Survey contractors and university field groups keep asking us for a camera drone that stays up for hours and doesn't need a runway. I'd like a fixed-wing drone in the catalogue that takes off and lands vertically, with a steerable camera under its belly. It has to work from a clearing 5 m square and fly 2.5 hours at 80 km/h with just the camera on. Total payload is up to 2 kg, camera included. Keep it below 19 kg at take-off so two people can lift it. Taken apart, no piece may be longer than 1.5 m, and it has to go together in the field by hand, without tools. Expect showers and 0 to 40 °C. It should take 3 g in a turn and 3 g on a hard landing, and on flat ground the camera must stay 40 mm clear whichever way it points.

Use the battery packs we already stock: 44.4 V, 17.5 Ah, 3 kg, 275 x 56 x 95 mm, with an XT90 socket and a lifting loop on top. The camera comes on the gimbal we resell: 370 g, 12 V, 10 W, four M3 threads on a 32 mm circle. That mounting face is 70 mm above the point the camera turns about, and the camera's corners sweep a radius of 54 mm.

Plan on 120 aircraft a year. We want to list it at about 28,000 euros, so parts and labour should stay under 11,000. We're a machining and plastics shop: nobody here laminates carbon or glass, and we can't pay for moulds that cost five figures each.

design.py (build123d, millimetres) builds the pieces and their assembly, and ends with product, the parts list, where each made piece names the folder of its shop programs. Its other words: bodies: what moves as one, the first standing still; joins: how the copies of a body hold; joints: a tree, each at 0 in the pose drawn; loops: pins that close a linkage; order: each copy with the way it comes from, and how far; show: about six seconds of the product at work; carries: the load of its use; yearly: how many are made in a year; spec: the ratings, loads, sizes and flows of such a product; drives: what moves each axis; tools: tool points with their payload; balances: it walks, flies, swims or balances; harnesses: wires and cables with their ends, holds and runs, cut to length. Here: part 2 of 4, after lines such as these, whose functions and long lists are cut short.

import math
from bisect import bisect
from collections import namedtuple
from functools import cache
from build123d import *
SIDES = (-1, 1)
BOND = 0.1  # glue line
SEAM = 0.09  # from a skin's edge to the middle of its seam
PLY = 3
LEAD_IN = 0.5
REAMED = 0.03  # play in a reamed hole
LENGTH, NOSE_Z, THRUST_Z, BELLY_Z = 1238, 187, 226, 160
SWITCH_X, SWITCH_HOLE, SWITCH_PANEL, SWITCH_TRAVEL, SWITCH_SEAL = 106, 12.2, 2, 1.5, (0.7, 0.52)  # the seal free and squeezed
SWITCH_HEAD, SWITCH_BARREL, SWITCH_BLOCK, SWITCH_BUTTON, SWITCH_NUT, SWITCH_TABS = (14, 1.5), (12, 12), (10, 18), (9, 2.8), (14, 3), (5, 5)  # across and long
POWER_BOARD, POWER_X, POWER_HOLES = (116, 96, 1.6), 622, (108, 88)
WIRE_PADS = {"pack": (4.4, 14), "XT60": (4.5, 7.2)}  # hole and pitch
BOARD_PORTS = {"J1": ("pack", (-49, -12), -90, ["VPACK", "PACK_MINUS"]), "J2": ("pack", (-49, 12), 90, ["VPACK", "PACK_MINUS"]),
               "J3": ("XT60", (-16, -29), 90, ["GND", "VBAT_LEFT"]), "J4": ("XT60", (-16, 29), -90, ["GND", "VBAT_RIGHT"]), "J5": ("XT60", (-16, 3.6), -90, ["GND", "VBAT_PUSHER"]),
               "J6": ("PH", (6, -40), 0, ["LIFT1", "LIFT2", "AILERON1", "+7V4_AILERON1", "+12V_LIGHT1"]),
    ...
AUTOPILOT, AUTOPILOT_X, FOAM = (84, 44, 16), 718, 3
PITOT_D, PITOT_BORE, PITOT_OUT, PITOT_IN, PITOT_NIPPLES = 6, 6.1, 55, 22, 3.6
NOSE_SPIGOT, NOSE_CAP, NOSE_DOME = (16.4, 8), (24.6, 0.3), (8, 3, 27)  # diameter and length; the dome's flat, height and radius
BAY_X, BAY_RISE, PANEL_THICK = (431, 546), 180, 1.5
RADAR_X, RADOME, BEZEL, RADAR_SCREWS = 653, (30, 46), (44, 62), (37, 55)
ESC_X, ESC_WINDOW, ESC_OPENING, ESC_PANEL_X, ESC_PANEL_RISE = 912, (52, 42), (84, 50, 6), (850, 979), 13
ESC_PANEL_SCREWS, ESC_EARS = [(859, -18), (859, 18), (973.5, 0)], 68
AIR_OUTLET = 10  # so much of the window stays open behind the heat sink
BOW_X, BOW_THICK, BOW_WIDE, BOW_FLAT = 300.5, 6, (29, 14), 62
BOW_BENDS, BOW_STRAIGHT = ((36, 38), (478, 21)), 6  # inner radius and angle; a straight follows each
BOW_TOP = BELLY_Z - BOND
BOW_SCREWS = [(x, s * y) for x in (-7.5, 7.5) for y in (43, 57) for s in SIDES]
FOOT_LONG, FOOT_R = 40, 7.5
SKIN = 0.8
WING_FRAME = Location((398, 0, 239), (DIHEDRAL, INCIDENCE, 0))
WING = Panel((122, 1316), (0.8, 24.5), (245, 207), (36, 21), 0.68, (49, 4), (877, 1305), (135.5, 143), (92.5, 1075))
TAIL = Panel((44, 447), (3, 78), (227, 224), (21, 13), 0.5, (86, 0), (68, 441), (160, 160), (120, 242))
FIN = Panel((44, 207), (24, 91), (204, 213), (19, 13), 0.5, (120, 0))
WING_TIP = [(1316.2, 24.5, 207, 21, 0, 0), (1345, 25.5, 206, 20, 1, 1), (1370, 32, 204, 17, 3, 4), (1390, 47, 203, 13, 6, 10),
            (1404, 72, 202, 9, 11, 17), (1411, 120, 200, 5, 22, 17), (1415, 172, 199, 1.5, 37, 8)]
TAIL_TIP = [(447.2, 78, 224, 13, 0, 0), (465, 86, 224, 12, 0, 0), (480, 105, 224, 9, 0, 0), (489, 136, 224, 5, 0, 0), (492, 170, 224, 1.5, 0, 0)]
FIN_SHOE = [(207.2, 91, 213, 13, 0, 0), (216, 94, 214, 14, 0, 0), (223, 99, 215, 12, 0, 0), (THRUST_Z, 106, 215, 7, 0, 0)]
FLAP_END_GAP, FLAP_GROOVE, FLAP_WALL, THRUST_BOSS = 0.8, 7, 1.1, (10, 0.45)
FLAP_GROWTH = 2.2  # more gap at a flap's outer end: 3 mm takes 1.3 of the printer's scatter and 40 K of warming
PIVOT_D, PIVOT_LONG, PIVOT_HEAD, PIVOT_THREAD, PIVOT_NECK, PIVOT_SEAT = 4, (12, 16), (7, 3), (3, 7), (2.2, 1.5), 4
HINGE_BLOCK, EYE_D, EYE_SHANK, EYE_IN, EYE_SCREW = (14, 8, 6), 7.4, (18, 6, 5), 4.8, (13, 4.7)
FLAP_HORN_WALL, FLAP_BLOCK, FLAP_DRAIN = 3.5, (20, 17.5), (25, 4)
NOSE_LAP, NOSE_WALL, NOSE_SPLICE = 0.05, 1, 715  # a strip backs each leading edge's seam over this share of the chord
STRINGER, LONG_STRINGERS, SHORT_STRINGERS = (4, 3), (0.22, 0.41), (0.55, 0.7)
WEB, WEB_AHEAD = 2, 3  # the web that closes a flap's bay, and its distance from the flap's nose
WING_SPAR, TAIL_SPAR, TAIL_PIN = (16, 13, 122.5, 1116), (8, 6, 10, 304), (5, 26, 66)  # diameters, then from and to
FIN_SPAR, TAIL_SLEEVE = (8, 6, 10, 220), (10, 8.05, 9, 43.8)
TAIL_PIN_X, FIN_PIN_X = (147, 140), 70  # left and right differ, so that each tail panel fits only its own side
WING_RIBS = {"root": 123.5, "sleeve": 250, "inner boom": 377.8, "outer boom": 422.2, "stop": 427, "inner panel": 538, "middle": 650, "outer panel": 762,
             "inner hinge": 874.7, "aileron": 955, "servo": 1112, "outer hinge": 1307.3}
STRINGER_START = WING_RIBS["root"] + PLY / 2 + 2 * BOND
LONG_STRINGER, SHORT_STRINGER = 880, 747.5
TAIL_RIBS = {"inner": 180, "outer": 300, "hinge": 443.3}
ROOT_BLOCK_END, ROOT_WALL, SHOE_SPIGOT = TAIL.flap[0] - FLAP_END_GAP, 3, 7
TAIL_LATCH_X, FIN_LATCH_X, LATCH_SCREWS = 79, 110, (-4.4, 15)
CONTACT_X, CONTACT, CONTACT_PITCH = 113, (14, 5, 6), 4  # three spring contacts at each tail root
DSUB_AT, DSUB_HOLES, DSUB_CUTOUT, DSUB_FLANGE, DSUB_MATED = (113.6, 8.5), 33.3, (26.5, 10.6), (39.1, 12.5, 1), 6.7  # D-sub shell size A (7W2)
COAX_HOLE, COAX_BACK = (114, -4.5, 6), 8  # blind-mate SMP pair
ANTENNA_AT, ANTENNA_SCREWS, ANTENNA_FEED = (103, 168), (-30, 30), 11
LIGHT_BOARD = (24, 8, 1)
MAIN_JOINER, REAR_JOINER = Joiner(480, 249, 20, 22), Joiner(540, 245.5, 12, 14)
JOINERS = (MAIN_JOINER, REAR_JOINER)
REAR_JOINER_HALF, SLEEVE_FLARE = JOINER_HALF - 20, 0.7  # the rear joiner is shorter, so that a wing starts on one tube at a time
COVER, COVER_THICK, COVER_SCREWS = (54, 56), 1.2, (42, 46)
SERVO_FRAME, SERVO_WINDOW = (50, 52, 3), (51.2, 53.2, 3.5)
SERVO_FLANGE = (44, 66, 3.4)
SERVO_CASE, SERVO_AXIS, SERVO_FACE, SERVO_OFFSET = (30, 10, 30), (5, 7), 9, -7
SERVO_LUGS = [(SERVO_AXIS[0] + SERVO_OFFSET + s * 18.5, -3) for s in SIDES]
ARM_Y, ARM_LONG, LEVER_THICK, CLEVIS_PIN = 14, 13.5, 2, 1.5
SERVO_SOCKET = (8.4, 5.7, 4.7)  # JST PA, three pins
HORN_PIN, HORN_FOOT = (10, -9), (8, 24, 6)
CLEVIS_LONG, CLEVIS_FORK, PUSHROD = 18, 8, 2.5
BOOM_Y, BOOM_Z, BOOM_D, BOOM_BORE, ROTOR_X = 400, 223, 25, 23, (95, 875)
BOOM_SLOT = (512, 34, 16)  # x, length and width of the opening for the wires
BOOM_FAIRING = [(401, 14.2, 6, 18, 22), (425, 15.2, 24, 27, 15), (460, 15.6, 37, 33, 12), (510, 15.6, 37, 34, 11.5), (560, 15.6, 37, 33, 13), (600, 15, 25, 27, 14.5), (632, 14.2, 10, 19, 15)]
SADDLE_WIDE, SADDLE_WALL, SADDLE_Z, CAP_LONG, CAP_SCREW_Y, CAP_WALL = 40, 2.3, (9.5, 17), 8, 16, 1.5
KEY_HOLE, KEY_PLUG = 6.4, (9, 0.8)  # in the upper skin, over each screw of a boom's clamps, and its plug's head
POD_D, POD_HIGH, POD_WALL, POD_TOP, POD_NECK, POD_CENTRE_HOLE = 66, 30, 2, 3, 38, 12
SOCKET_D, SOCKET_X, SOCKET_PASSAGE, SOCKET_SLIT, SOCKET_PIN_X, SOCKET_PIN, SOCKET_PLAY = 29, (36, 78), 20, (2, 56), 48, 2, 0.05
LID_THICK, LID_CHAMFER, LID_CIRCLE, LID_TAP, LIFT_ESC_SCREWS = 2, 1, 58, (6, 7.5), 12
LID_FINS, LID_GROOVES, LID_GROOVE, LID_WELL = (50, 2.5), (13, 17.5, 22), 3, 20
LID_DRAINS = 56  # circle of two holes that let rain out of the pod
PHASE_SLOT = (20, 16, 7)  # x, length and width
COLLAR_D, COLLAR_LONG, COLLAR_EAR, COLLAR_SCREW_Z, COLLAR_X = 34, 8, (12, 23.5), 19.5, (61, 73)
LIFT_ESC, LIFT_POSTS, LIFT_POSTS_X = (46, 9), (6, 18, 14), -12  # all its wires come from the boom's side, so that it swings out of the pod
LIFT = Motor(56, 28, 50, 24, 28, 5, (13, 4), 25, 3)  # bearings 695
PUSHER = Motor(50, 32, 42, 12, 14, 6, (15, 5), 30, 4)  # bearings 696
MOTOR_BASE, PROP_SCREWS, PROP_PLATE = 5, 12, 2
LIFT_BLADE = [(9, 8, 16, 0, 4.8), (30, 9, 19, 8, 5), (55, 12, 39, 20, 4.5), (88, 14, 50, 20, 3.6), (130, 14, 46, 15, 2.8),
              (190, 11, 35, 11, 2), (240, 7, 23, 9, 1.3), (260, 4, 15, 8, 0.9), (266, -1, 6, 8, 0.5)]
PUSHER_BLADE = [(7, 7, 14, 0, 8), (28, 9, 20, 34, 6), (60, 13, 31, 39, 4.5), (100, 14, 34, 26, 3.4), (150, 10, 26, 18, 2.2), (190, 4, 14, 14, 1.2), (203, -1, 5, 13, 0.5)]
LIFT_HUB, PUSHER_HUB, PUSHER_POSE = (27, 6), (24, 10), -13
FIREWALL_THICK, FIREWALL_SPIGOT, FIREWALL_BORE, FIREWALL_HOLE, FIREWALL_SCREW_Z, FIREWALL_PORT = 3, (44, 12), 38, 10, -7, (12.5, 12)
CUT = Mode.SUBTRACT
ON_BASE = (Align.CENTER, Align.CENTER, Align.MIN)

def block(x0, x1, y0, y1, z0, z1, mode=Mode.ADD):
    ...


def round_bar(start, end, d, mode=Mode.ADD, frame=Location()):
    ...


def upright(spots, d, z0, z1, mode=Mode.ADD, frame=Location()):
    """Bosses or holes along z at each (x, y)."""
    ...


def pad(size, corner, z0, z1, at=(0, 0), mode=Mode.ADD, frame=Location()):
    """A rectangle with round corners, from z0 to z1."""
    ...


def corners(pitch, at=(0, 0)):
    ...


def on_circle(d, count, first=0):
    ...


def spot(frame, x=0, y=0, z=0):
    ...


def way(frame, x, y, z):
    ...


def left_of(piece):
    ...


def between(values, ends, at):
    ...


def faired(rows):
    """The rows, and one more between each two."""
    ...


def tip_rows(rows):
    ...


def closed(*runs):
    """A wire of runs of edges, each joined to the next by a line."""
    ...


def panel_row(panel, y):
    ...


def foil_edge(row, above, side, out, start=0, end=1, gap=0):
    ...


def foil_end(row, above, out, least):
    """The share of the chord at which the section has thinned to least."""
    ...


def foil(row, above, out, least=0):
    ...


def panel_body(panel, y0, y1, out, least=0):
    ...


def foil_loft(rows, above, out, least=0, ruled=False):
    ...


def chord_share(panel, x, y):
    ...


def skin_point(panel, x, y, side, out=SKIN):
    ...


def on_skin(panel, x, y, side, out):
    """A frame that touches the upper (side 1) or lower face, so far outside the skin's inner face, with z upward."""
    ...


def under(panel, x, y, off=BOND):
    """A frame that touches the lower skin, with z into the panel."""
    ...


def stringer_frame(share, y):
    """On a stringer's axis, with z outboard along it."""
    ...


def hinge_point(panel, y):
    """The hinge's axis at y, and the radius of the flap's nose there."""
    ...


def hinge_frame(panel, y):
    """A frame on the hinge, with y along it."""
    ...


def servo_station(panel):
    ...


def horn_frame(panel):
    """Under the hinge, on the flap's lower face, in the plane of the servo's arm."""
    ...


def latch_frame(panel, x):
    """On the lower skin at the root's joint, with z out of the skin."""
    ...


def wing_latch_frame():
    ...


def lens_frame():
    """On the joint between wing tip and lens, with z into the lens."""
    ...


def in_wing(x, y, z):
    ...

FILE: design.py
def make_radar_bezel():
    with BuildPart() as bezel:
        pad(BEZEL, 4, 0, PANEL_THICK)
        chamfer(bezel.edges().group_by(Axis.Z)[-1], 0.5)
        pad((RADOME[0] + 0.6, RADOME[1] + 0.6), 3, 0, PANEL_THICK, mode=CUT)
        upright(corners(RADAR_SCREWS), 2.8, 0, PANEL_THICK, CUT)
    return bezel.part


def make_pitot_sleeve():
    """Closes the nose: z points forward from the shells' front edge."""
    (spigot, deep), (cap, rim), (flat, high, radius) = NOSE_SPIGOT, NOSE_CAP, NOSE_DOME
    with BuildPart() as sleeve:
        with BuildSketch(Plane.XZ):
            with BuildLine():
                Polyline((flat / 2, high), (PITOT_BORE / 2, high), (PITOT_BORE / 2, -deep), (spigot / 2 - LEAD_IN, -deep), (spigot / 2, LEAD_IN - deep), (spigot / 2, 0), (cap / 2, 0), (cap / 2, rim))
                RadiusArc((cap / 2, rim), (flat / 2, high), -radius)
            make_face()
        revolve(axis=Axis.Z)
    return sleeve.part


def make_firewall():
    d, deep = FIREWALL_SPIGOT
    with BuildPart() as wall:
        with BuildSketch(Plane.XZ):
            Polygon((FIREWALL_HOLE / 2, 0), (FIREWALL_BORE / 2, 0), (FIREWALL_BORE / 2, -deep), (d / 2 - LEAD_IN, -deep), (d / 2, LEAD_IN - deep), (d / 2, 0),
                    (PUSHER.d / 2, 0), (PUSHER.d / 2, FIREWALL_THICK), (FIREWALL_HOLE / 2, FIREWALL_THICK), align=None)
        revolve(axis=Axis.Z)
        upright(on_circle(PUSHER.bolts, 4, 45), 4.5, 0, FIREWALL_THICK, CUT)
        upright([(-FIREWALL_PORT[0], 0)], FIREWALL_PORT[1], 0, FIREWALL_THICK, CUT)
        for x, y in on_circle(d, 3, 60):
            round_bar((0.8 * x, 0.8 * y, FIREWALL_SCREW_Z), (1.1 * x, 1.1 * y, FIREWALL_SCREW_Z), 3, CUT)  # tapped M3
    return wall.part


# ---------------------------------------------------------------- landing gear

def bow_line(depth):
    """Points (y, z) and slopes along the right leg, so far above its underside: start, middle and end of each bend, then the leg's end."""
    y, z, slope, points = BOW_FLAT, BOW_TOP - BOW_THICK + depth, 0, []
    for radius, angle in BOW_BENDS:
        r, turns = radius + depth, [slope + math.radians(angle) * k / 2 for k in range(3)]
        points += [(y + r * (math.sin(a) - math.sin(slope)), z + r * (math.cos(a) - math.cos(slope)), a) for a in turns]
        slope = turns[-1]
        y, z = points[-1][0] + BOW_STRAIGHT * math.cos(slope), points[-1][1] - BOW_STRAIGHT * math.sin(slope)
    return points + [(y, z, slope)]


def bow_half_width(z):
    line = bow_line(BOW_THICK / 2)
    return min(between(BOW_WIDE, (line[2][1], line[-1][1]), z), BOW_WIDE[0]) / 2


def make_landing_bow():
    knee = bow_line(BOW_THICK / 2)[2][1]
    with BuildPart() as bow:
        with BuildSketch(Plane.YZ):
            with BuildLine():
                lower, upper = ([p[:2] for p in bow_line(depth)] for depth in (0, BOW_THICK))
                for p in (lower, upper):
                    Line((0, p[0][1]), p[0])
                    ThreePointArc(*p[0:3])
                    Line(p[2], p[3])
                    ThreePointArc(*p[3:6])
                    Line(p[5], p[6])
                Line(lower[-1], upper[-1])
                mirror(about=Plane.YZ)
            make_face()
        extrude(amount=BOW_WIDE[0], both=True)
        with BuildSketch(Plane.XZ):
            edge = [(bow_half_width(z), z) for z in (0, knee, BELLY_Z + 1)]
            Polygon(*edge, *[(-x, z) for x, z in reversed(edge)], align=None)
        extrude(amount=BOOM_Y, both=True, mode=Mode.INTERSECT)
        upright(BOW_SCREWS, 4.5, 150, BELLY_Z, CUT)
    return bow.part


@cache
def make_right_foot():
    """A skid, blunt in front and pointed behind; its origin is on the floor under the leg's end."""
    _, z, slope = bow_line(BOW_THICK / 2)[-1]
    leg = Location((0, 0, z), (90 - math.degrees(slope), 0, 0))
    with BuildPart() as foot:
        with BuildSketch(Plane.XY.offset(FOOT_R - 2)):
            with BuildLine():
                Spline((-14, 2), (-9, FOOT_R - 1), (2, FOOT_R), (15, 5.5), (FOOT_LONG - 14, 2))
                Polyline((-14, 2), (-14, 0), (FOOT_LONG - 14, 0), (FOOT_LONG - 14, 2))
            make_face()
        revolve(axis=Axis((0, 0, FOOT_R - 2), (1, 0, 0)))
        split(bisect_by=Plane.XY)
        pad((BOW_WIDE[1] + 4.5, BOW_THICK + 4), 2.5, -5, BOW_STRAIGHT + 1, frame=leg)
        pad((BOW_WIDE[1] + 1.2, BOW_THICK + 0.4), 0.2, -BOND, 12, mode=CUT, frame=leg)
    return foot.part


def make_left_foot():
    return left_of(make_right_foot())


# ---------------------------------------------------------------- skins

def flap_bay(panel):
    """Corners in plan of the notch that a flap lies in."""
    ends = (panel.flap[0] - FLAP_END_GAP, panel.flap[1] + FLAP_END_GAP)
    inner, outer = ((between(panel.hinge, panel.flap, y) - FLAP_GROOVE, y) for y in ends)
    return [(panel.trail[0] + 8, ends[1]), outer, inner, (panel.trail[0] + 8, ends[0])]


def skin_windows(panel):
    """Openings of a lower skin in plan: the servo's window and, in the wing, the boom's slot."""
    station = servo_station(panel)
    aft = way(station, 1, 0, 0)
    with BuildSketch() as windows:
        with Locations((station.position.X, station.position.Y)):
            RectangleRounded(*SERVO_WINDOW, rotation=math.degrees(math.atan2(aft.Y, aft.X)))
        if panel is WING:
            edge = [(24, 5), (56, 21.5), (164, 21.5), (190, 10), (221, 5)]
            Polygon(*[(x, BOOM_Y - w) for x, w in edge], *[(x, BOOM_Y + w) for x, w in reversed(edge)], align=None)
            fillet(windows.vertices().filter_by_position(Axis.Y, 0, 2 * BOOM_Y), 4)
    return windows.sketch


def key_holes():
    """Frames on the wing's upper skin, over the screws of the boom's clamps."""
    heads = [spot(cap, 0, y) for cap in cap_frames() for y in (-CAP_SCREW_Y, 0, CAP_SCREW_Y)]
    places = [in_wing(head.X, head.Y, MAIN_JOINER.z + MAIN_JOINER.sleeve / 2) for head in heads]
    return [on_skin(WING, at.X, at.Y, 1, SKIN / 2) for at in places]


def skin_holes(panel, side):
    """x, y and diameter of the holes in an upper (side 1) or lower skin."""
    if side > 0:
        places = [*((hole.position, KEY_HOLE) for hole in key_holes()), (spot(wing_latch_frame(), 0, LATCH_SCREWS[1]), 3)] if panel is WING else []
    elif panel is WING:
        places = [(spot(under(WING, *ANTENNA_AT), x), d) for x, d in (*((x, 3) for x in ANTENNA_SCREWS), (ANTENNA_FEED, 8))]
    else:
        places = [(spot(latch_frame(panel, TAIL_LATCH_X if panel is TAIL else FIN_LATCH_X), 0, LATCH_SCREWS[1]), 3)]
    return [(p.X, p.Y, d) for p, d in places]


@cache
def panel_skin(panel, side):
    def section(y):
        a, b = (foil_edge(panel_row(panel, y), panel.above, side, out, gap=SEAM) for out in (SKIN, 0))
        return Wire([a, Edge.make_line(a @ 1, b @ 1), b, Edge.make_line(b @ 0, a @ 0)])

    with BuildPart() as skin:
        add(Solid.make_loft([section(y) for y in panel.span], ruled=True))
        if panel.flap:
            with BuildSketch():
                Polygon(*flap_bay(panel), align=None)
            extrude(amount=40, both=True, mode=CUT)
        if side < 0 and panel.servo:
            extrude(skin_windows(panel), 40, both=True, mode=CUT)
        for x, y, d in skin_holes(panel, side):
            upright([(x, y)], d, -40, 40, CUT)
    return skin.part


def make_right_upper_wing_skin():
    return panel_skin(WING, 1)


def make_right_lower_wing_skin():
    return panel_skin(WING, -1)


def make_left_upper_wing_skin():
    return left_of(panel_skin(WING, 1))


def make_left_lower_wing_skin():
    return left_of(panel_skin(WING, -1))


def make_right_upper_tail_skin():
    return panel_skin(TAIL, 1)


def make_right_lower_tail_skin():
    return panel_skin(TAIL, -1)


def make_left_upper_tail_skin():
    return left_of(panel_skin(TAIL, 1))


def make_left_lower_tail_skin():
    return left_of(panel_skin(TAIL, -1))


def make_right_fin_skin():
    return panel_skin(FIN, 1)


def make_left_fin_skin():
    return panel_skin(FIN, -1)


# ---------------------------------------------------------------- ribs, webs and tips

def web_frame(panel):
    """The middle of the web ahead of a flap, at the flap's inner end."""
    return hinge_frame(panel, panel.flap[0]) * Pos(-hinge_point(panel, panel.flap[0])[1] - WEB_AHEAD, 0, 0)


def flap_web(panel):
    frame = web_frame(panel)
    ends = [(y + side * (FLAP_END_GAP - BOND) - frame.position.Y) / way(frame, 0, 1, 0).Y for side, y in zip(SIDES, panel.flap)]

    def edge(y, side):
        at = spot(frame, WEB / 2, y)
        return y, (frame.inverse() * Pos(skin_point(panel, at.X, at.Y, side, -BOND))).position.Z

    places = [between(ends, (0, 4), k) for k in range(5)]
    with BuildPart() as web:
        with BuildSketch(Plane.YZ):
            Polygon(*[edge(y, -1) for y in places], *[edge(y, 1) for y in reversed(places)], align=None)
        extrude(amount=WEB / 2, both=True)
    return web.part


def make_aileron_web():
    return flap_web(WING)


def make_tail_web():
    return flap_web(TAIL)


def nose_strip(panel, y0, y1):
    """Both skins lap on it; it lies on the ribs' noses."""
    def section(y):
        outer, inner = ([foil_edge(panel_row(panel, y), panel.above, side, out, end=NOSE_LAP) for side in SIDES] for out in (-BOND, -BOND - NOSE_WALL))
        return Wire([*outer, Edge.make_line(outer[1] @ 1, inner[1] @ 1), *inner[::-1], Edge.make_line(inner[0] @ 1, outer[0] @ 1)])

    return Solid.make_loft([section(y0 + BOND), section(y1 - BOND)], ruled=True)


def make_right_inner_nose_strip():
    return nose_strip(WING, WING_RIBS["root"] + PLY / 2, NOSE_SPLICE)


def make_left_inner_nose_strip():
    return left_of(make_right_inner_nose_strip())


def make_right_outer_nose_strip():
    return nose_strip(WING, NOSE_SPLICE, WING_RIBS["outer hinge"] - PLY / 2)


def make_left_outer_nose_strip():
    return left_of(make_right_outer_nose_strip())


def make_tail_nose_strip():
    return nose_strip(TAIL, ROOT_BLOCK_END, TAIL_RIBS["hinge"] - PLY / 2)


def make_fin_nose_strip():
    return nose_strip(FIN, ROOT_BLOCK_END, FIN_SHOE[0][0] - SHOE_SPIGOT)


def rib(panel, y, slots=(), spar=None, sleeves=None, hinge=False, nose=False):
    """A rib about y = 0. Slots: x, length, height, in the middle of the section's depth. sleeves: their play. nose: the nose strip ends at this rib."""
    middle = lambda x: (x, (skin_point(panel, x, y, 1).Z + skin_point(panel, x, y, -1).Z) / 2)
    row = (PLY / 2, *panel_row(panel, y + PLY / 2)[1:])
    outline = Face(foil(row, panel.above, -BOND, 2.5))
    stringers = [share for shares, long in ((LONG_STRINGERS, LONG_STRINGER), (SHORT_STRINGERS, SHORT_STRINGER)) for share in shares if panel is WING and 0 < y - STRINGER_START < long]
    with BuildPart() as plate:
        extrude(outline, PLY, dir=(0, -1, 0))
        if not nose:
            split(bisect_by=Plane.YZ.offset(between(row[1:3], (0, 1), NOSE_LAP) + NOSE_WALL))
            extrude(Face(foil(row, panel.above, -NOSE_WALL - 2 * BOND, 2.5)), PLY, dir=(0, -1, 0))
            split(bisect_by=Plane.YZ.offset(row[1] + 3 * NOSE_WALL))
        with BuildSketch(Plane.XZ):
            for x, long, high in slots:
                with Locations(middle(x)):
                    SlotOverall(long, high)
            if spar:
                with Locations(panel.spar):
                    Circle(spar[0] / 2 + BOND)
            for joiner in JOINERS if sleeves else ():
                at = in_wing(joiner.x, y, joiner.z)
                with Locations((at.X, at.Z)):
                    Circle((joiner.sleeve + sleeves) / 2)
            for seat in (stringer_frame(share, y) for share in stringers):
                aft = way(seat, 1, 0, 0)
                with Locations(Pos(seat.position.X, seat.position.Z) * Rot(0, 0, math.degrees(math.atan2(aft.Z, aft.X))) * Pos(0, 1)):
                    Rectangle(STRINGER[0] + 3 * BOND, STRINGER[0] + 2 * BOND + 2)
            if hinge:
                at = hinge_frame(panel, y).position
                with Locations((at.X, at.Z)):
                    Circle(PIVOT_D / 2 + BOND)
        extrude(amount=PLY, both=True, mode=CUT)
        if panel.flap[0] < y < panel.flap[1]:
            split(bisect_by=Plane.YZ.offset(spot(web_frame(panel), -WEB / 2 - BOND, y - panel.flap[0]).X), keep=Keep.BOTTOM)
    return plate.part


@cache
def make_right_root_rib():
    """With the outer boom rib it hands the spar's bending to the sleeves."""
    y = WING_RIBS["root"]
    with BuildPart() as plate:
        add(rib(WING, y, [(22, 26, 15), (174, 38, 9)], WING_SPAR, nose=True))
        for joiner in JOINERS:
            round_bar((joiner.x, y - PLY, joiner.z), (joiner.x, y + PLY, joiner.z), joiner.sleeve + REAMED, CUT, (WING_FRAME * Pos(0, y, 0)).inverse())
        with BuildSketch(Plane.XZ):
            with Locations(DSUB_AT):
                RectangleRounded(*DSUB_CUTOUT, 2)
                with Locations(on_circle(DSUB_HOLES, 2)):
                    Circle(1.25)  # tapped M2.5
            with Locations(COAX_HOLE[:2]):
                Circle(COAX_HOLE[2] / 2)
        extrude(amount=PLY, both=True, mode=CUT)
    return plate.part


def make_left_root_rib():
    return left_of(make_right_root_rib())


def make_sleeve_rib():
    return rib(WING, WING_RIBS["sleeve"], [(114, 30, 19)], WING_SPAR, sleeves=2 * BOND)


def make_inner_boom_rib():
    return rib(WING, WING_RIBS["inner boom"], [(114, 31, 20)], WING_SPAR, sleeves=2 * BOND)


def make_outer_boom_rib():
    return rib(WING, WING_RIBS["outer boom"], [(26, 19, 13), (114, 30, 16)], WING_SPAR, sleeves=REAMED)


def make_stop_rib():
    return rib(WING, WING_RIBS["stop"], [(114, 30, 16)], WING_SPAR)


def make_inner_panel_rib():
    return rib(WING, WING_RIBS["inner panel"], [(96, 54, 14)], WING_SPAR)


def make_middle_rib():
    return rib(WING, WING_RIBS["middle"], [(96, 54, 13)], WING_SPAR)


def make_outer_panel_rib():
    return rib(WING, WING_RIBS["outer panel"], [(94, 52, 12)], WING_SPAR)


def make_inner_hinge_rib():
    return rib(WING, WING_RIBS["inner hinge"], [(88, 46, 11)], WING_SPAR, hinge=True)


def make_aileron_rib():
    return rib(WING, WING_RIBS["aileron"], [(82, 28, 11)], WING_SPAR)


def make_servo_rib():
    return rib(WING, WING_RIBS["servo"], [(88, 46, 12)], WING_SPAR)


def make_outer_hinge_rib():
    return rib(WING, WING_RIBS["outer hinge"], [(80, 50, 11)], hinge=True, nose=True)


def make_inner_tail_rib():
    return rib(TAIL, TAIL_RIBS["inner"], [(117, 36, 9)], TAIL_SPAR)


def make_outer_tail_rib():
    return rib(TAIL, TAIL_RIBS["outer"], [(117, 36, 7)], TAIL_SPAR)


def make_tail_hinge_rib():
    return rib(TAIL, TAIL_RIBS["hinge"], [(120, 36, 5)], hinge=True, nose=True)


def root_block(panel, pins, latch_x, pockets):
    """Fills a tail panel's root: it carries spar, locating pin and latch, on either face."""
    y0, y1 = panel.span[0], ROOT_BLOCK_END
    with BuildPart() as root:
        add(panel_body(panel, y0, y1, -BOND, 1.2))
        with BuildSketch(Plane.XZ.offset(-y0 - ROOT_WALL)):
            for x, long, high in pockets:
                with Locations((x, 0)):
                    SlotOverall(long, high)
        extrude(amount=y0 - y1, mode=CUT)
        for x, d in ((panel.spar[0], TAIL_SPAR[0]), *((x, TAIL_PIN[0]) for x in pins)):
            round_bar((x, y0, 0), (x, y1, 0), d + 2 * BOND, CUT)
        pilot = latch_frame(panel, latch_x) * Solid.make_cylinder(0.85, 6.5, Plane((0, LATCH_SCREWS[1], -6.5)))
        add([pilot, pilot.mirror(Plane.XY)], mode=CUT)
        if panel.flap:
            seat = panel.flap[0] - PIVOT_SEAT
            round_bar((panel.hinge[0], seat, 0), (panel.hinge[0], y1, 0), PIVOT_D + 2 * BOND, CUT)
            pad([size + 2 * BOND for size in HINGE_BLOCK], 0.5, -15, 15, (panel.hinge[0], seat - HINGE_BLOCK[1] / 2), CUT)
            block(CONTACT_X - CONTACT[0] / 2 - BOND, CONTACT_X + CONTACT[0] / 2 + BOND, y0, y1, -CONTACT[2] / 2 - BOND, CONTACT[2] / 2 + BOND, CUT)
    return root.part


def make_tail_root():
    return root_block(TAIL, TAIL_PIN_X, TAIL_LATCH_X, [(49, 48, 13), (CONTACT_X, 42, 14), (180, 20, 5)])


def make_fin_root():
    return root_block(FIN, [FIN_PIN_X], FIN_LATCH_X, [(54, 20, 10), (90, 28, 14), (145, 36, 7)])


@cache
def wing_tip_body():
    return foil_loft(tip_rows(WING_TIP), WING.above, SKIN)


@cache
def make_right_wing_tip():
    seat, start = lens_frame(), WING_TIP[0][0]
    rib_face = WING_RIBS["outer hinge"] + PLY / 2 + BOND
    with BuildPart() as tip:
        add(wing_tip_body().split(Plane(seat), Keep.BOTTOM))
        add(panel_body(WING, rib_face, start + 0.5, -BOND, 1.2))  # spigot inside the skins
        add(foil_loft(faired(WING_TIP)[:9], WING.above, -0.5, 1.2, ruled=True).split(Plane(seat).offset(-1.5), Keep.BOTTOM).split(Plane.XZ.offset(-start - 2), Keep.BOTTOM), mode=CUT)
        add(panel_body(WING, rib_face - 1, start + 3, -1.4, 1.2), mode=CUT)
        pad((9, 5), 2, -3, 1, mode=CUT, frame=seat)  # the lamp's leads
    return tip.part


def make_left_wing_tip():
    return left_of(make_right_wing_tip())


@cache
def make_green_lens():
    with BuildPart() as lens:
        add(wing_tip_body().split(Plane(lens_frame()).offset(BOND)))
        pad((LIGHT_BOARD[0] + 1, LIGHT_BOARD[1] + 0.8), 0.5, 0, 3.5, mode=CUT, frame=lens_frame())
    return lens.part


def make_red_lens():
    return left_of(make_green_lens())


def make_tail_tip():
    start, rib_face = TAIL_TIP[0][0], TAIL_RIBS["hinge"] + PLY / 2 + BOND
    with BuildPart() as tip:
        add(foil_loft(tip_rows(TAIL_TIP), TAIL.above, SKIN))
        add(panel_body(TAIL, rib_face, start + 0.5, -BOND, 1.2))
        add(foil_loft(faired(TAIL_TIP)[:5], TAIL.above, -0.6, 1.2, ruled=True).split(Plane.XZ.offset(-start - 2), Keep.BOTTOM), mode=CUT)
        add(panel_body(TAIL, rib_face - 1, start + 3, -1.4, 1.2), mode=CUT)
    return tip.part


def make_fin_shoe():
    start = FIN_SHOE[0][0]
    with BuildPart() as shoe:
        add(foil_loft(tip_rows(FIN_SHOE), FIN.above, SKIN))
        add(panel_body(FIN, start - SHOE_SPIGOT, start + 0.5, -BOND, 1.2))
        round_bar((FIN.spar[0], start - SHOE_SPIGOT - 1, 0), (FIN.spar[0], FIN_SPAR[3], 0), FIN_SPAR[0] + 2 * BOND, CUT)
    return shoe.part


def boom_fairing_body(inset):
    def section(x, radius, flank, half, high):
        a, r = math.radians(flank), radius - inset
        at = lambda side, y, z: Vector(x, BOOM_Y + side * y, BOOM_Z + z)
        y, z = r * math.cos(a), -r * math.sin(a)
        reach = 0.75 * (high - z)
        flanks = [Edge.make_bezier(at(s, y, z), at(s, y + reach * math.tan(a), z + reach), at(s, half - 5 * inset, high + inset)) for s in SIDES]
        top = [flanks[0] @ 1, at(-1, half - 5 * inset, 26 + inset), at(1, half - 5 * inset, 26 + inset), flanks[1] @ 1]
        return Wire([Edge.make_three_point_arc(at(1, y, z), at(0, 0, -r), at(-1, y, z)), flanks[0], *(Edge.make_line(p, q) for p, q in zip(top, top[1:])), flanks[1]])

    rows = faired(BOOM_FAIRING)
    return Solid.make_loft([section(*row) for row in (rows[2:-2] if inset else rows)])


@cache
def make_right_boom_fairing():
    with BuildPart() as fairing:
        add(boom_fairing_body(0))
        add(WING_FRAME * panel_body(WING, BOOM_Y - 60, BOOM_Y + 60, SKIN + 1.5 * BOND), mode=CUT)
        split(bisect_by=Plane(WING_FRAME).offset(-0.5), keep=Keep.BOTTOM)
        add(boom_fairing_body(1.1), mode=CUT)
        with BuildSketch(Plane.YZ):
            with Locations((BOOM_Y, BOOM_Z + 20)):
                SlotCenterToCenter(40, BOOM_D + 3 * BOND, rotation=90)
        extrude(amount=ROTOR_X[1], mode=CUT)
    return fairing.part


def make_left_boom_fairing():
    return left_of(make_right_boom_fairing())


# ---------------------------------------------------------------- flaps and their linkages

def flap_body(panel, y0, y1, inset=0):
    def section(y):
        row, (centre, radius) = panel_row(panel, y), hinge_point(panel, y)
        start, end = chord_share(panel, between(panel.hinge, panel.flap, y), y), foil_end(row, panel.above, SKIN - inset, 1.2)
        upper, lower = (foil_edge(row, panel.above, side, SKIN - inset, start, end) for side in (1, -1))
        return Wire([upper, Edge.make_line(upper @ 1, lower @ 1), lower, Edge.make_three_point_arc(lower @ 0, centre - Vector(radius - inset, 0, 0), upper @ 0)])

    return Solid.make_loft([section(y0), section(y1)], ruled=True)


def flap_ends(panel):
    return panel.flap[0], panel.flap[1] - FLAP_GROWTH


def eye_frames(panel):
    return [hinge_frame(panel, y - side * EYE_IN) for side, y in zip(SIDES, flap_ends(panel))]


def pivot_frames(panel):
    """Where each shoulder screw seats on its block, with z toward the flap."""
    return [hinge_frame(panel, y + side * PIVOT_SEAT) * Rot(90 * side, 0, 0) for side, y in zip(SIDES, panel.flap)]


@cache
def flap(panel):
    (y0, y1), horn, (long, wide, high) = flap_ends(panel), horn_frame(panel), EYE_SHANK
    at, root, ends = horn.position.Y, hinge_frame(panel, y0), [hinge_frame(panel, y) for y in (y0, y1)]
    walls = [(y0, 1.5), ((y0 + at) / 2, 0.5), (at, FLAP_HORN_WALL), ((at + y1) / 2, 0.5), (y1, 1.5)]  # place and half thickness
    blocks = [end * Solid.make_box(2 * FLAP_BLOCK[0], 2 * FLAP_BLOCK[1], 40, Plane((-FLAP_BLOCK[0], -FLAP_BLOCK[1], -20))) for end in ends]

    def slot(frame, deep, a, b, z0, z1):
        """Open toward the flap's nose."""
        add(frame * Solid.make_box(15 + deep, abs(b - a), z1 - z0, Plane((-15, min(a, b), z0))), mode=CUT)

    with BuildPart() as surface:
        add(flap_body(panel, y0, y1))
        add([flap_body(panel, a + p, b - q, FLAP_WALL).cut(*blocks) for (a, p), (b, q) in zip(walls, walls[1:])], mode=CUT)
        round_bar((0, 1, 0), (0, -THRUST_BOSS[1], 0), THRUST_BOSS[0], frame=root)
        for side, end, eye in zip(SIDES, ends, eye_frames(panel)):
            shoulder, head = PIVOT_D / 2 + 0.4, EYE_D / 2 + 0.3
            slot(end, shoulder, side * 2, -side * EYE_IN, -shoulder, shoulder)
            slot(eye, head, side * (wide / 2 + BOND), side * (EYE_IN + 1.5 - FLAP_BLOCK[1]), -head, head)
            slot(eye, long + 0.5, -wide / 2 - BOND, wide / 2 + BOND, -high / 2 - 0.3, high / 2)
            seat = eye * Pos(EYE_SCREW[0], 0, EYE_SCREW[1])
            with Locations(seat):
                CounterSinkHole(1.4, 2.85, EYE_SCREW[1], 90)
            upright([(0, 0)], 5.7, 0, 10, CUT, seat)
        x, d = FLAP_DRAIN
        round_bar((x, -2, 0), (x, at - y0 - 5, 0), d, CUT, root)
        round_bar((x, at - y0 + 5, 0), (x, y1 - y0 + 2, 0), d, CUT, root)
        pad((HORN_FOOT[1] - HORN_FOOT[0] + 0.4, LEVER_THICK + 2 * BOND), 0.1, -3, HORN_FOOT[2] + BOND, (sum(HORN_FOOT[:2]) / 2, 0), CUT, horn)
    return surface.part


def make_hinge_eye():
    """The hinge's bearing: y is its axis, and its shank goes into the flap."""
    long, wide, high = EYE_SHANK
    with BuildPart() as eye:
        with BuildSketch(Plane.XZ) as side:
            Circle(EYE_D / 2)
            Rectangle(long, high, align=(Align.MIN, Align.CENTER))
            chamfer(side.vertices().group_by(Axis.X)[-1], 2 * LEAD_IN)
            Circle((PIVOT_D + REAMED) / 2, mode=CUT)
        extrude(amount=wide / 2, both=True)
        upright([(EYE_SCREW[0], 0)], 2.5, -high, high, CUT)  # tapped M2.5
    return eye.part


def make_hinge_block():
    """Bonded behind a hinge rib, or into a tail root; the shoulder screw seats on its face at y = 0."""
    _, deep, high = HINGE_BLOCK
    with BuildPart() as nut:
        pad(HINGE_BLOCK, 1, -high / 2, high / 2, (0, -deep / 2))
        round_bar((0, -deep, 0), (0, 0, 0), PIVOT_THREAD[0], CUT)  # tapped M3
    return nut.part


def make_right_aileron():
    return flap(WING)


def make_left_aileron():
    return left_of(flap(WING))


def make_right_ruddervator():
    return flap(TAIL)


def make_left_ruddervator():
    return left_of(flap(TAIL))


def make_horn():
    (x0, x1, deep), (x, z) = HORN_FOOT, HORN_PIN
    with BuildPart() as horn:
        with BuildSketch(Plane.XZ) as side:
            Polygon((x0, deep), (x0, -1), (x - 3.2, z + 2), (x - 3.2, z - 3.2), (x + 5, z - 3.2), (x1, 0), (x1, deep), align=None)
            fillet(side.vertices().group_by(Axis.Y)[0], 3)
            with Locations(HORN_PIN):
                Circle(CLEVIS_PIN / 2 + 0.05, mode=CUT)
        extrude(amount=LEVER_THICK / 2, both=True)
    return horn.part

@cache
def servo_frame(panel):
    """Fills the lower skin's window; its flanges are bonded to that skin, its four posts to the upper one."""
    def roof(y):
        return closed([foil_edge(panel_row(panel, y), panel.above, 1, -BOND, 0.1, 0.8)], [Edge.make_line((200, y, 60), (20, y, 60))])

    long, thick, high = SERVO_CASE
    centre, floor = (SERVO_AXIS[0] + SERVO_OFFSET, SERVO_FACE - high / 2), SERVO_AXIS[1] + thick / 2
    with BuildPart() as frame:
        pad(SERVO_FLANGE, SERVO_FRAME[2], 0, SERVO_FLANGE[2])
        add(servo_station(panel).inverse() * panel_body(panel, panel.servo[1] - 40, panel.servo[1] + 40, -BOND, 1.2), mode=Mode.INTERSECT)
        pad(SERVO_FRAME, SERVO_FRAME[2], 0, SERVO_FLANGE[2])
        upright(corners(COVER_SCREWS), 6.6, SERVO_FLANGE[2] - 0.5, 30)
        pad((long + 3, high + 3), 1.5, 0, floor + 1.2, centre)
        pad((long + 15, 8), 2, 0, floor + 1.2, (centre[0], SERVO_LUGS[0][1]))
        add(servo_station(panel).inverse() * Solid.make_loft([roof(panel.servo[1] + s * 40) for s in SIDES], ruled=True), mode=CUT)
        pad((long + 0.5, high + 0.5), 0.3, 0, floor, centre, CUT)
        pad((long + 12.6, 5.6), 0.3, 0, SERVO_AXIS[1] + 0.75, (centre[0], SERVO_LUGS[0][1]), CUT)
        block(SERVO_AXIS[0] - 5, SERVO_AXIS[0] + 5, SERVO_FACE, ARM_Y, 0, floor, CUT)  # output
        block(-11, SERVO_FRAME[0], ARM_Y - 3.5, ARM_Y + 4, 0, 4, CUT)  # arm and clevis
        block(centre[0] - 5, centre[0] + 5, -SERVO_WINDOW[1] / 2, centre[1], 0, floor + 2, CUT)  # plug
        upright(corners(COVER_SCREWS), 1.7, 0, 7, CUT)
        upright(SERVO_LUGS, 1.7, 0, floor + 2, CUT)
    return frame.part


def make_right_wing_servo_frame():
    return servo_frame(WING)


def make_left_wing_servo_frame():
    return left_of(servo_frame(WING))


def make_right_tail_servo_frame():
    return servo_frame(TAIL)


def make_left_tail_servo_frame():
    return left_of(servo_frame(TAIL))


@cache
def make_right_servo_cover():
    blister = [(-22, 3, 2), (-10, 5.6, 8.2), (3, 6.3, 11.6), (COVER[0] / 2, 6.5, 12.8)]  # x, half width, height
    with BuildPart() as cover:
        pad(COVER, 2, -COVER_THICK, 0)
        for rows, inset, mode in ((blister, 0, Mode.ADD), (blister[1:], 1, CUT)):
            for x, half, high in rows:
                with BuildSketch(Plane.YZ.offset(x)):
                    with BuildLine():
                        a, b, depth = ARM_Y - half + inset, ARM_Y + half - inset, 4 * (high - inset) / 3
                        Bezier((a, 0), (a, -depth), (b, -depth), (b, 0))
                        Line((b, 0), (a, 0))
                    make_face()
            loft(mode=mode, ruled=True)
        upright(corners(COVER_SCREWS), 2.5, -COVER_THICK, 0, CUT)
    return cover.part


def make_left_servo_cover():
    return left_of(make_right_servo_cover())


# ---------------------------------------------------------------- boom clamps and motor pods

def saddle_ledge(joiner):
    """From a sleeve's axis to the clamp screws."""
    return joiner.sleeve / 2 + SADDLE_WALL + 3.7


def saddle(joiner):
    """Joins boom and wing sleeve; its origin is on the boom's axis under the sleeve."""
    r, high, x = joiner.sleeve / 2 + SADDLE_WALL, joiner.z - BOOM_Z, -saddle_ledge(joiner)
    with BuildPart() as core:
        with BuildSketch(Plane.XZ):
            with BuildLine():
                Polyline((-r, high), (-r, SADDLE_Z[1]), (x - CAP_LONG / 2, SADDLE_Z[1]), (x - CAP_LONG / 2, SADDLE_Z[0]), (r, SADDLE_Z[0]), (r, high))
                ThreePointArc((r, high), (0, high + r), (-r, high))
            make_face()
            with Locations((0, high)):
                Circle(joiner.sleeve / 2 + BOND / 2, mode=CUT)
        extrude(amount=SADDLE_WIDE / 2, both=True)
        round_bar((-30, 0, 0), (30, 0, 0), BOOM_D, CUT)
        upright([(x, s * CAP_SCREW_Y) for s in SIDES], 3.4, 0, SADDLE_Z[1], CUT)
        upright([(x, 0)], 3, 0, SADDLE_Z[1], CUT)  # tapped M3: this screw pins the boom
    return core.part


def make_main_saddle():
    return saddle(MAIN_JOINER)


def make_rear_saddle():
    return saddle(REAR_JOINER)


def make_boom_cap():
    r, flank, half, top = BOOM_D / 2 + CAP_WALL, math.radians(36), SADDLE_WIDE / 2 - 0.5, SADDLE_Z[0] - 0.5
    y, z = r * math.cos(flank), -r * math.sin(flank)
    ear = z + (half - y) / math.tan(flank)
    with BuildPart() as cap:
        with BuildSketch(Plane.YZ):
            with BuildLine():
                for s in SIDES:
                    Polyline((s * y, z), (s * half, ear), (s * half, top), (s * BOOM_D / 2, top), (s * BOOM_D / 2, 0))
                ThreePointArc((-y, z), (0, -r), (y, z))
                ThreePointArc((-BOOM_D / 2, 0), (0, -BOOM_D / 2), (BOOM_D / 2, 0))
            make_face()
        extrude(amount=CAP_LONG / 2, both=True)
        upright([(0, s * CAP_SCREW_Y) for s in SIDES], 3, -r, top, CUT)  # tapped M3
    return cap.part


def pod_outline():
    with BuildSketch() as outline:
        Circle(POD_D / 2)
        Rectangle(POD_NECK, POD_HIGH, align=(Align.MIN, Align.CENTER))
        fillet(outline.vertices().filter_by_position(Axis.X, 20, POD_D / 2 - 1), 8)
    return outline.sketch


def pod_cavity():
    with BuildSketch() as cavity:
        Circle(POD_D / 2 - POD_WALL)
        with Locations(on_circle(LID_CIRCLE, 4, 45)):
            Circle(3.2, mode=CUT)
        fillet([v for v in cavity.vertices() if min(abs(v.X), abs(v.Y)) > 1 and math.hypot(v.X, v.Y) > POD_D / 2 - POD_WALL - 0.01], 5.5)
    return cavity.sketch


def make_motor_pod():
    """Its origin is where rotor axis and boom axis cross; the boom's socket points along x."""
    top, (seat, mouth) = POD_HIGH / 2, SOCKET_X
    with BuildPart() as pod:
        extrude(pod_outline(), top, both=True)
        round_bar((POD_NECK, 0, 0), (mouth, 0, 0), SOCKET_D)
        extrude(Plane.XY.offset(-top) * pod_cavity(), POD_HIGH - POD_TOP, mode=CUT)
        with Locations(Location((mouth, 0, 0), (0, 90, 0))):
            CounterSinkHole((BOOM_D + SOCKET_PLAY) / 2, BOOM_D / 2 + LEAD_IN, mouth - seat, 90)  # carbon tube 25
        round_bar((20, 0, 0), (mouth, 0, 0), SOCKET_PASSAGE, CUT)
        with BuildSketch():
            with Locations((SOCKET_SLIT[1] + 15, 0)):
                SlotCenterToCenter(30, SOCKET_SLIT[0])
            with Locations((PHASE_SLOT[0], 0)):
                SlotOverall(*PHASE_SLOT[1:], rotation=90)
            with Locations(on_circle(LIFT.bolts, 4, 45)):
                Circle(1.7)
            Circle(POD_CENTRE_HOLE / 2)
        extrude(amount=top, mode=CUT)
        round_bar((SOCKET_PIN_X, -top, 0), (SOCKET_PIN_X, top, 0), SOCKET_PIN, CUT)  # tapped M2
        upright(on_circle(LID_CIRCLE, 4, 45), 2.5, -top, LID_TAP[0] - top, CUT)  # tapped M2.5
        upright(on_circle(LID_CIRCLE, 4, 45), 2.05, -top, LID_TAP[1] - top, CUT)
    return pod.part


def make_pod_lid():
    """The motor controller's heat sink; z points down from the pod."""
    with BuildPart() as lid:
        Cylinder(POD_D / 2, LID_THICK, align=ON_BASE)
        chamfer(lid.edges().group_by(Axis.Z)[-1], LID_CHAMFER)
        with BuildSketch(Plane.XY.offset(LID_THICK)):
            Circle(LID_FINS[0] / 2)
            for radius in reversed(LID_GROOVES):
                Circle(radius + LID_GROOVE / 2, mode=CUT)
                Circle(radius - LID_GROOVE / 2)
            Circle(LID_WELL / 2, mode=CUT)
        extrude(amount=LID_FINS[1])
        upright(on_circle(LID_CIRCLE, 4, 45) + on_circle(LIFT_ESC_SCREWS, 2) + on_circle(LID_DRAINS, 2), 2.9, 0, LID_THICK, CUT)
    return lid.part


def make_pod_collar():
    wide, high = COLLAR_EAR
    with BuildPart() as collar:
        with BuildSketch(Plane.YZ) as ring:
            Circle(COLLAR_D / 2)
            Rectangle(wide, high, align=(Align.CENTER, Align.MIN))
            fillet(ring.vertices().group_by(Axis.Y)[-1], 1)
            Circle((SOCKET_D + SOCKET_PLAY) / 2, mode=CUT)
            Rectangle(SOCKET_SLIT[0], high, align=(Align.CENTER, Align.MIN), mode=CUT)
        extrude(amount=COLLAR_LONG / 2, both=True)
        round_bar((0, 0, COLLAR_SCREW_Z), (0, -wide / 2, COLLAR_SCREW_Z), 3.4, CUT)
        round_bar((0, 0, COLLAR_SCREW_Z), (0, wide / 2, COLLAR_SCREW_Z), 3, CUT)  # tapped M3
    return collar.part


# ---------------------------------------------------------------- boards and pads

def make_power_board():
    with BuildPart() as board:
        pad(POWER_BOARD, 3, 0, POWER_BOARD[2])
        upright(corners(POWER_HOLES), 3.2, 0, POWER_BOARD[2], CUT)
        for kind, at, turn, _ in BOARD_PORTS.values():
            if kind in WIRE_PADS:
                d, pitch = WIRE_PADS[kind]
                upright([(0, 0), (pitch, 0)], d, 0, POWER_BOARD[2], CUT, Pos(*at) * Rot(0, 0, turn))
    return board.part


def make_light_board():
    with BuildPart() as board:
        Box(*LIGHT_BOARD, align=ON_BASE)
    return board.part


def make_damping_pad():
    with BuildPart() as foam:
        pad(AUTOPILOT, 4, 0, FOAM)
        pad((56, 24), 5, 0, FOAM, mode=CUT)
    return foam.part


# ---------------------------------------------------------------- bought: fasteners and tubes

HEADS = {("ISO4762", 2): (3.8, 2, 1.5), ("ISO4762", 3): (5.5, 3, 2.5), ("ISO4762", 4): (7, 4, 3), ("ISO7380", 2.5): (4.7, 1.4, 1.5), ("ISO7380", 3): (5.7, 1.65, 2),
         ("ISO7380", 4): (7.6, 2.2, 2.5), ("ISO10642", 2.5): (5.6, 0, 1.5), ("ISO10642", 3): (6.7, 0, 2), ("TAPPING", 2.2): (4.2, 1.8, 1.6)}  # diameter, height, key


@cache
def screw(name):
    standard, size = name.split()
    d, long = map(float, size.lstrip("M").split("x"))
    head, high, key = HEADS[standard, d]
    point = (0.2, 0.8 * d) if standard == "TAPPING" else (0.38 * d, 0.12 * d)
    crown = {"ISO4762": [(d / 2, 0), (head / 2, 0), (head / 2, 0.9 * high), (0.45 * head, high)], "ISO10642": [(d / 2, (d - head) / 2), (head / 2, 0)]}.get(
        standard, [(d / 2, 0), (head / 2, 0), (head / 2, 0.2 * high), (0.43 * head, 0.55 * high), (0.25 * head, high)])
    with BuildPart() as part:
        with BuildSketch(Plane.XZ):
            Polygon((0, -long), (point[0], -long), (d / 2, point[1] - long), *crown, (0, high), align=None)
        revolve(axis=Axis.Z)
        with BuildSketch(Plane.XY.offset(high)):
            RegularPolygon(key / 2, 6, major_radius=False)
        extrude(amount=-0.6 * key, mode=CUT)
    return part.part


def thumb_screw(long, head, high):
    with BuildPart() as part:
        with BuildSketch():
            Circle(head / 2)
            with PolarLocations(head / 2 + 0.3, 18, 10):
                Circle(0.7, mode=CUT)
        extrude(amount=high)
        upright([(0, 0)], 4, -long, 0)
    return part.part


def shoulder_screw(long):
    """Its shoulder seats at z = 0."""
    (head, high), (d, deep), (neck, relief) = PIVOT_HEAD, PIVOT_THREAD, PIVOT_NECK
    with BuildPart() as part:
        upright([(0, 0)], head, long, long + high)
        upright([(0, 0)], PIVOT_D - 0.01, 0, long)  # h8
        upright([(0, 0)], neck, -relief, 0)
        upright([(0, 0)], d, -deep, -relief)
        chamfer(part.edges().group_by(Axis.Z)[0] + part.edges().group_by(Axis.Z)[-1], 0.3)
        with BuildSketch(Plane.XY.offset(long + high)):
            RegularPolygon(1, 6, major_radius=False)
        extrude(amount=-high / 2, mode=CUT)
    return part.part


def tube(d, bore, z0, z1, edge=0, flare=0):
    with BuildPart() as part:
        upright([(0, 0)], d, z0, z1)
        if edge:
            chamfer(part.edges().filter_by(GeomType.CIRCLE), edge)
        if bore:
            upright([(0, 0)], bore, z0, z1, CUT)
        if flare:
            chamfer(part.edges().filter_by(GeomType.CIRCLE).group_by(SortBy.RADIUS)[0], flare)
    return part.part


def sleeve(joiner, z0, z1):
    return tube(joiner.sleeve, joiner.d + BOND, z0, z1, flare=SLEEVE_FLARE)


def stringer(long):
    with BuildPart() as part:
        pad((STRINGER[0], STRINGER[0]), 0.3, 0, long)
        upright([(0, 0)], STRINGER[1], 0, long, CUT)
    return part.part


def make_key_plug():
    """z = 0 is the middle of the skin."""
    (head, high), stem, lip = KEY_PLUG, KEY_HOLE / 2, SKIN / 2 + BOND
    with BuildPart() as plug:
        with BuildSketch(Plane.XZ):
            Polygon((0, -3), (stem - LEAD_IN, -3), (stem + 0.5, -lip), (stem, -lip), (stem, lip), (head / 2, lip), (head / 2 - 1, lip + high), (0, lip + high), align=None)
        revolve(axis=Axis.Z)
    return plug.part


def hexagon_nut(high, flats=5.5, d=3):
    with BuildPart() as post:
        with BuildSketch():
            RegularPolygon(flats / 2, 6, major_radius=False)
            Circle(d / 2, mode=CUT)
        extrude(amount=high)
    return post.part


def make_spinner_nut():
    with BuildPart() as nut:
        with BuildSketch():
            RegularPolygon(5, 6, major_radius=False)
        extrude(amount=4.8)
        upright([(0, 0)], 9.5, 4.8, 12)
        fillet(nut.edges().group_by(Axis.Z)[-1], 4.5)
        upright([(0, 0)], 6, 0, 7.2, CUT)
    return nut.part


def saddle_frames():
    return [Pos(MAIN_JOINER.x, BOOM_Y, BOOM_Z), Pos(REAR_JOINER.x, BOOM_Y, BOOM_Z) * Rot(0, 0, 180)]


def cap_frames():
    return [frame * Pos(-saddle_ledge(joiner), 0, 0) for frame, joiner in zip(saddle_frames(), JOINERS)]


def make_boom():
    front, rear = ROTOR_X[0] + SOCKET_X[0], ROTOR_X[1] - SOCKET_X[0]
    with BuildPart() as boom:
        round_bar((front, 0, 0), (rear, 0, 0), BOOM_D)
        round_bar((front, 0, 0), (rear, 0, 0), BOOM_BORE, CUT)
        pad(BOOM_SLOT[1:], 6, 0, BOOM_D, (BOOM_SLOT[0], 0), CUT)
        upright([(cap_frames()[0].position.X, 0)], 3.1, 0, BOOM_D, CUT)
        pad((4.5, 3.1), 1.5, 0, BOOM_D, (cap_frames()[1].position.X, 0), CUT)
        for x in (ROTOR_X[0] + SOCKET_PIN_X, ROTOR_X[1] - SOCKET_PIN_X):
            round_bar((x, -BOOM_D, 0), (x, BOOM_D, 0), SOCKET_PIN + 0.2, CUT)
    return boom.part


# ---------------------------------------------------------------- bought: motors and propellers

def bearing_heights(motor):
    return 1.5, motor.high - 6 - motor.bearing[1]


def motor_base(motor):
    (d, wide), (low, high) = motor.bearing, bearing_heights(motor)
    with BuildPart() as base:
        Cone(motor.d / 2 - 2, motor.d / 2, MOTOR_BASE, align=ON_BASE)
        upright([(0, 0)], d + 4, 0, high + wide)  # bearing tube
        upright([(0, 0)], d - 2, 0, high, CUT)
        upright([(0, 0)], d, 0, low + wide, CUT)
        upright([(0, 0)], d, high, high + wide, CUT)
        upright(on_circle(motor.bolts, 4, 45), motor.bolt, 0, MOTOR_BASE, CUT)
    return base.part


def motor_windings(motor):
    z0, z1, hub = MOTOR_BASE + 1, motor.high - 6.5, motor.bearing[0] + 4
    with BuildPart() as stator:
        upright([(0, 0)], motor.stator, z0 + 2.2, z1 - 2.2)  # laminations
        with BuildSketch(Plane.XY.offset(z0)):
            Circle(motor.stator / 2 - 1)
            Circle(motor.stator * 0.29, mode=CUT)
        extrude(amount=z1 - z0)  # coil ends
        with BuildSketch():
            Circle(hub / 2)
            with PolarLocations(motor.stator * 0.41, motor.slots, 5):
                Rectangle(motor.stator * 0.21, 1.2)
        extrude(amount=motor.high, mode=CUT)
    return stator.part


def motor_bell(motor):
    ring, top = motor.stator / 2 + 1.8, motor.high - 3
    with BuildPart() as bell:
        upright([(0, 0)], motor.d, MOTOR_BASE + 0.6, top)
        chamfer(bell.edges().group_by(Axis.Z)[-1], 1.2)
        upright([(0, 0)], 2 * ring, 0, top - 2, CUT)
        with BuildSketch(Plane.XY.offset(MOTOR_BASE + 3)):
            with PolarLocations(ring - 0.6, motor.poles, 180 / motor.poles):
                Rectangle(1.8, 4.4 * ring / motor.poles)  # magnets
        extrude(amount=motor.high - MOTOR_BASE - 11.5)
        with BuildSketch(Plane.XY.offset(top)):
            with PolarLocations(motor.stator * 0.36, 6, 30):
                RectangleRounded(motor.stator * 0.2, motor.stator * 0.22, 2.5)
        extrude(amount=-2, mode=CUT)
        upright([(0, 0)], 19, motor.high - 5.8, motor.high)
        upright([(0, 0)], motor.shaft, 0.3, motor.high)
        upright([(0, 0)], motor.shaft + 3, 0.7, 1.4)  # circlip
        if motor is LIFT:
            upright([(0, 0)], 4, motor.high, motor.high + 5)  # pilot
            upright(on_circle(PROP_SCREWS, 2), 3, motor.high - 5.6, motor.high, CUT)
        else:
            upright([(0, 0)], 6, motor.high, motor.high + PUSHER_HUB[1] + 8)  # M6
    return bell.part


def propeller(blade, hub, bore, screws=()):
    """Blades along y; it pulls toward +z when it turns anticlockwise about z."""
    with BuildPart() as prop:
        Cylinder(hub[0] / 2, hub[1])
        one = Solid.make_loft([Rot(0, pitch, 0) * foil((r, -lead, chord - lead, thick, -0.2 * thick, 0), 0.7, 0.1) for r, lead, chord, pitch, thick in faired(blade)])
        add([one, Rot(0, 0, 180) * one])
        upright([(0, 0)], bore, -hub[1], hub[1], CUT)
        if screws:
            upright(screws, 3.2, -hub[1], hub[1], CUT)
    return prop.part


@cache
def make_anticlockwise_propeller():
    return propeller(LIFT_BLADE, LIFT_HUB, 4.05, on_circle(PROP_SCREWS, 2))


def make_clockwise_propeller():
    return left_of(make_anticlockwise_propeller())


def make_pusher_propeller():
    """Seen from behind it turns anticlockwise, so that its drag tightens the nut."""
    return left_of(propeller(PUSHER_BLADE, PUSHER_HUB, 6.1))


def make_propeller_plate():
    with BuildPart() as plate:
        Cylinder(10.5, PROP_PLATE, align=ON_BASE)
        upright(on_circle(PROP_SCREWS, 2), 3.2, 0, PROP_PLATE, CUT)
    return plate.part


def make_lift_controller():
    with BuildPart() as esc:
        Cylinder(LIFT_ESC[0] / 2, LIFT_ESC[1], align=ON_BASE)
        chamfer(esc.edges().group_by(Axis.Z)[-1], 1)
        pad(LIFT_POSTS, 0.5, LIFT_ESC[1], LIFT_ESC[1] + LIFT_POSTS[2], (LIFT_POSTS_X - LIFT_POSTS[0] / 2, 0))  # solder posts
        upright(on_circle(LIFT_ESC_SCREWS, 2), 2.5, 0, 5, CUT)
    return esc.part


def make_pusher_controller():
    """z points out of the belly, where its heat sink stands in the airstream."""
    with BuildPart() as esc:
        pad((ESC_WINDOW[0] - AIR_OUTLET, ESC_WINDOW[1]), 1.2, -5, PANEL_THICK, (-AIR_OUTLET / 2, 0))
        pad((ESC_WINDOW[0] + 6, ESC_WINDOW[1] + 2), 3, -18, -5)
        pad((ESC_EARS + 8, 10), 3, -6.5, -5)
        with Locations((-AIR_OUTLET / 2, 0, PANEL_THICK)):
            with GridLocations(0, 4, 1, 10):
                Box(ESC_WINDOW[0] - AIR_OUTLET - 3, 2.4, 8, mode=CUT)
        upright([(s * ESC_EARS / 2, 0) for s in SIDES], 2.5, -7, -4, CUT)
    return esc.part


# ---------------------------------------------------------------- bought: servos, catches, connectors

def make_servo_case():
    long, thick, high = SERVO_CASE
    z = SERVO_LUGS[0][1] - SERVO_FACE
    with BuildPart() as case:
        pad((long, thick), 1, -high, 0, (SERVO_OFFSET, 0))
        block(SERVO_OFFSET - long / 2 - 6, SERVO_OFFSET + long / 2 + 6, -0.75, 0.75, z - 2.5, z + 2.5)
        for x, _ in SERVO_LUGS:
            round_bar((x - SERVO_AXIS[0], -1, z), (x - SERVO_AXIS[0], 1, z), 2.4, CUT)
        upright([(0, 0)], 6, -6, 0, CUT)
        pad(SERVO_SOCKET, 0.1, -high, SERVO_SOCKET[2] - high, (SERVO_OFFSET, 0), CUT)
    return case.part


def make_servo_arm():
    """The output shaft, with the arm screwed onto its 25-tooth spline."""
    z = ARM_Y - SERVO_FACE - LEVER_THICK / 2
    with BuildPart() as arm:
        upright([(0, 0)], 5.9, -5.9, 1)
        upright([(0, 0)], 8, 0.3, z + LEVER_THICK)
        with BuildSketch(Plane.XY.offset(z)):
            SlotCenterPoint((ARM_LONG / 2, 0), (ARM_LONG, 0), 4.6)
        extrude(amount=LEVER_THICK)
        upright([(0, 0)], 4.5, z, z + LEVER_THICK + 1.2)
        upright([(ARM_LONG, 0)], CLEVIS_PIN + 0.1, 0, 10, CUT)
    return arm.part


def make_clevis():
    with BuildPart() as clevis:
        with BuildSketch(Plane.XZ):
            SlotCenterPoint((CLEVIS_FORK / 2, 0), (CLEVIS_FORK, 0), 4)
        extrude(amount=2.25, both=True)
        round_bar((CLEVIS_FORK, 0, 0), (CLEVIS_LONG, 0, 0), 3.8)
        block(-3, CLEVIS_FORK - 1, -LEVER_THICK / 2 - 0.15, LEVER_THICK / 2 + 0.15, -3, 3, CUT)
        round_bar((0, -3, 0), (0, 3, 0), CLEVIS_PIN, CUT)
        round_bar((CLEVIS_FORK, 0, 0), (CLEVIS_LONG, 0, 0), PUSHROD, CUT)
    return clevis.part


def make_clevis_pin():
    with BuildPart() as pin:
        add(tube(CLEVIS_PIN, CLEVIS_PIN - 0.6, 0, 5, 0.15))
        block(0, CLEVIS_PIN, -0.09, 0.09, 0, 5, CUT)
    return pin.part


def make_latch_body():
    """Base, lever and loop of a small over-centre latch, shut; y = 0 is the joint that it draws together. Drawn as one piece"""
    with BuildPart() as latch:
        pad((11.5, 22), 2.5, 1.3, 2.6, (0, 0.6))
        pad((8.9, 19.4), 1.2, 1.3, 2.6, (0, 0.6), CUT)
        pad((8, 18), 1.5, 0, 1, (0, 9.8))
        pad((7.4, 10), 1.5, 1, 4, (0, 7))
        upright([(0, LATCH_SCREWS[1])], 2.4, 0, 1, CUT)
    return latch.part


def make_latch_keeper():
    with BuildPart() as keeper:
        block(-3.2, 3.2, -9.1, -1.2, 0, 1)
        block(-3.2, 3.2, -9.1, -7.6, 1, 3.5)
        block(-3.2, 3.2, -10.2, -7.6, 2.7, 3.5)
        upright([(0, LATCH_SCREWS[0])], 2.4, 0, 1, CUT)
    return keeper.part


def make_main_switch():
    """z = 0 is the underside of its head."""
    (pitch, tab), deep, high = SWITCH_TABS, SWITCH_BLOCK[1], SWITCH_HEAD[1]
    with BuildPart() as body:
        upright([(0, 0)], SWITCH_HEAD[0], 0, high)
        chamfer(body.edges().sort_by(Axis.Z)[-1], 0.8)
        for d, long in (SWITCH_BARREL, SWITCH_BLOCK):
            upright([(0, 0)], d, -long, 0)
        for at in on_circle(pitch, 2):
            pad((0.5, 2.2), 0.1, -deep - tab, -deep, at)
        upright([(0, 0)], SWITCH_BUTTON[0] + 0.2, -1.1 - SWITCH_TRAVEL, high, CUT)
    return body.part


def make_main_switch_button():
    with BuildPart() as button:
        upright([(0, 0)], SWITCH_BUTTON[0], -1, SWITCH_BUTTON[1] - 1)
        fillet(button.edges().sort_by(Axis.Z)[-1], 0.25)
    return button.part


def make_main_switch_nut():
    with BuildPart() as nut:
        with BuildSketch(Plane.XY.offset(-SWITCH_PANEL)):
            RegularPolygon(SWITCH_NUT[0] / 2, 6, major_radius=False)
            Circle(SWITCH_BARREL[0] / 2 + 0.04, mode=CUT)
        extrude(amount=-SWITCH_NUT[1])
    return nut.part
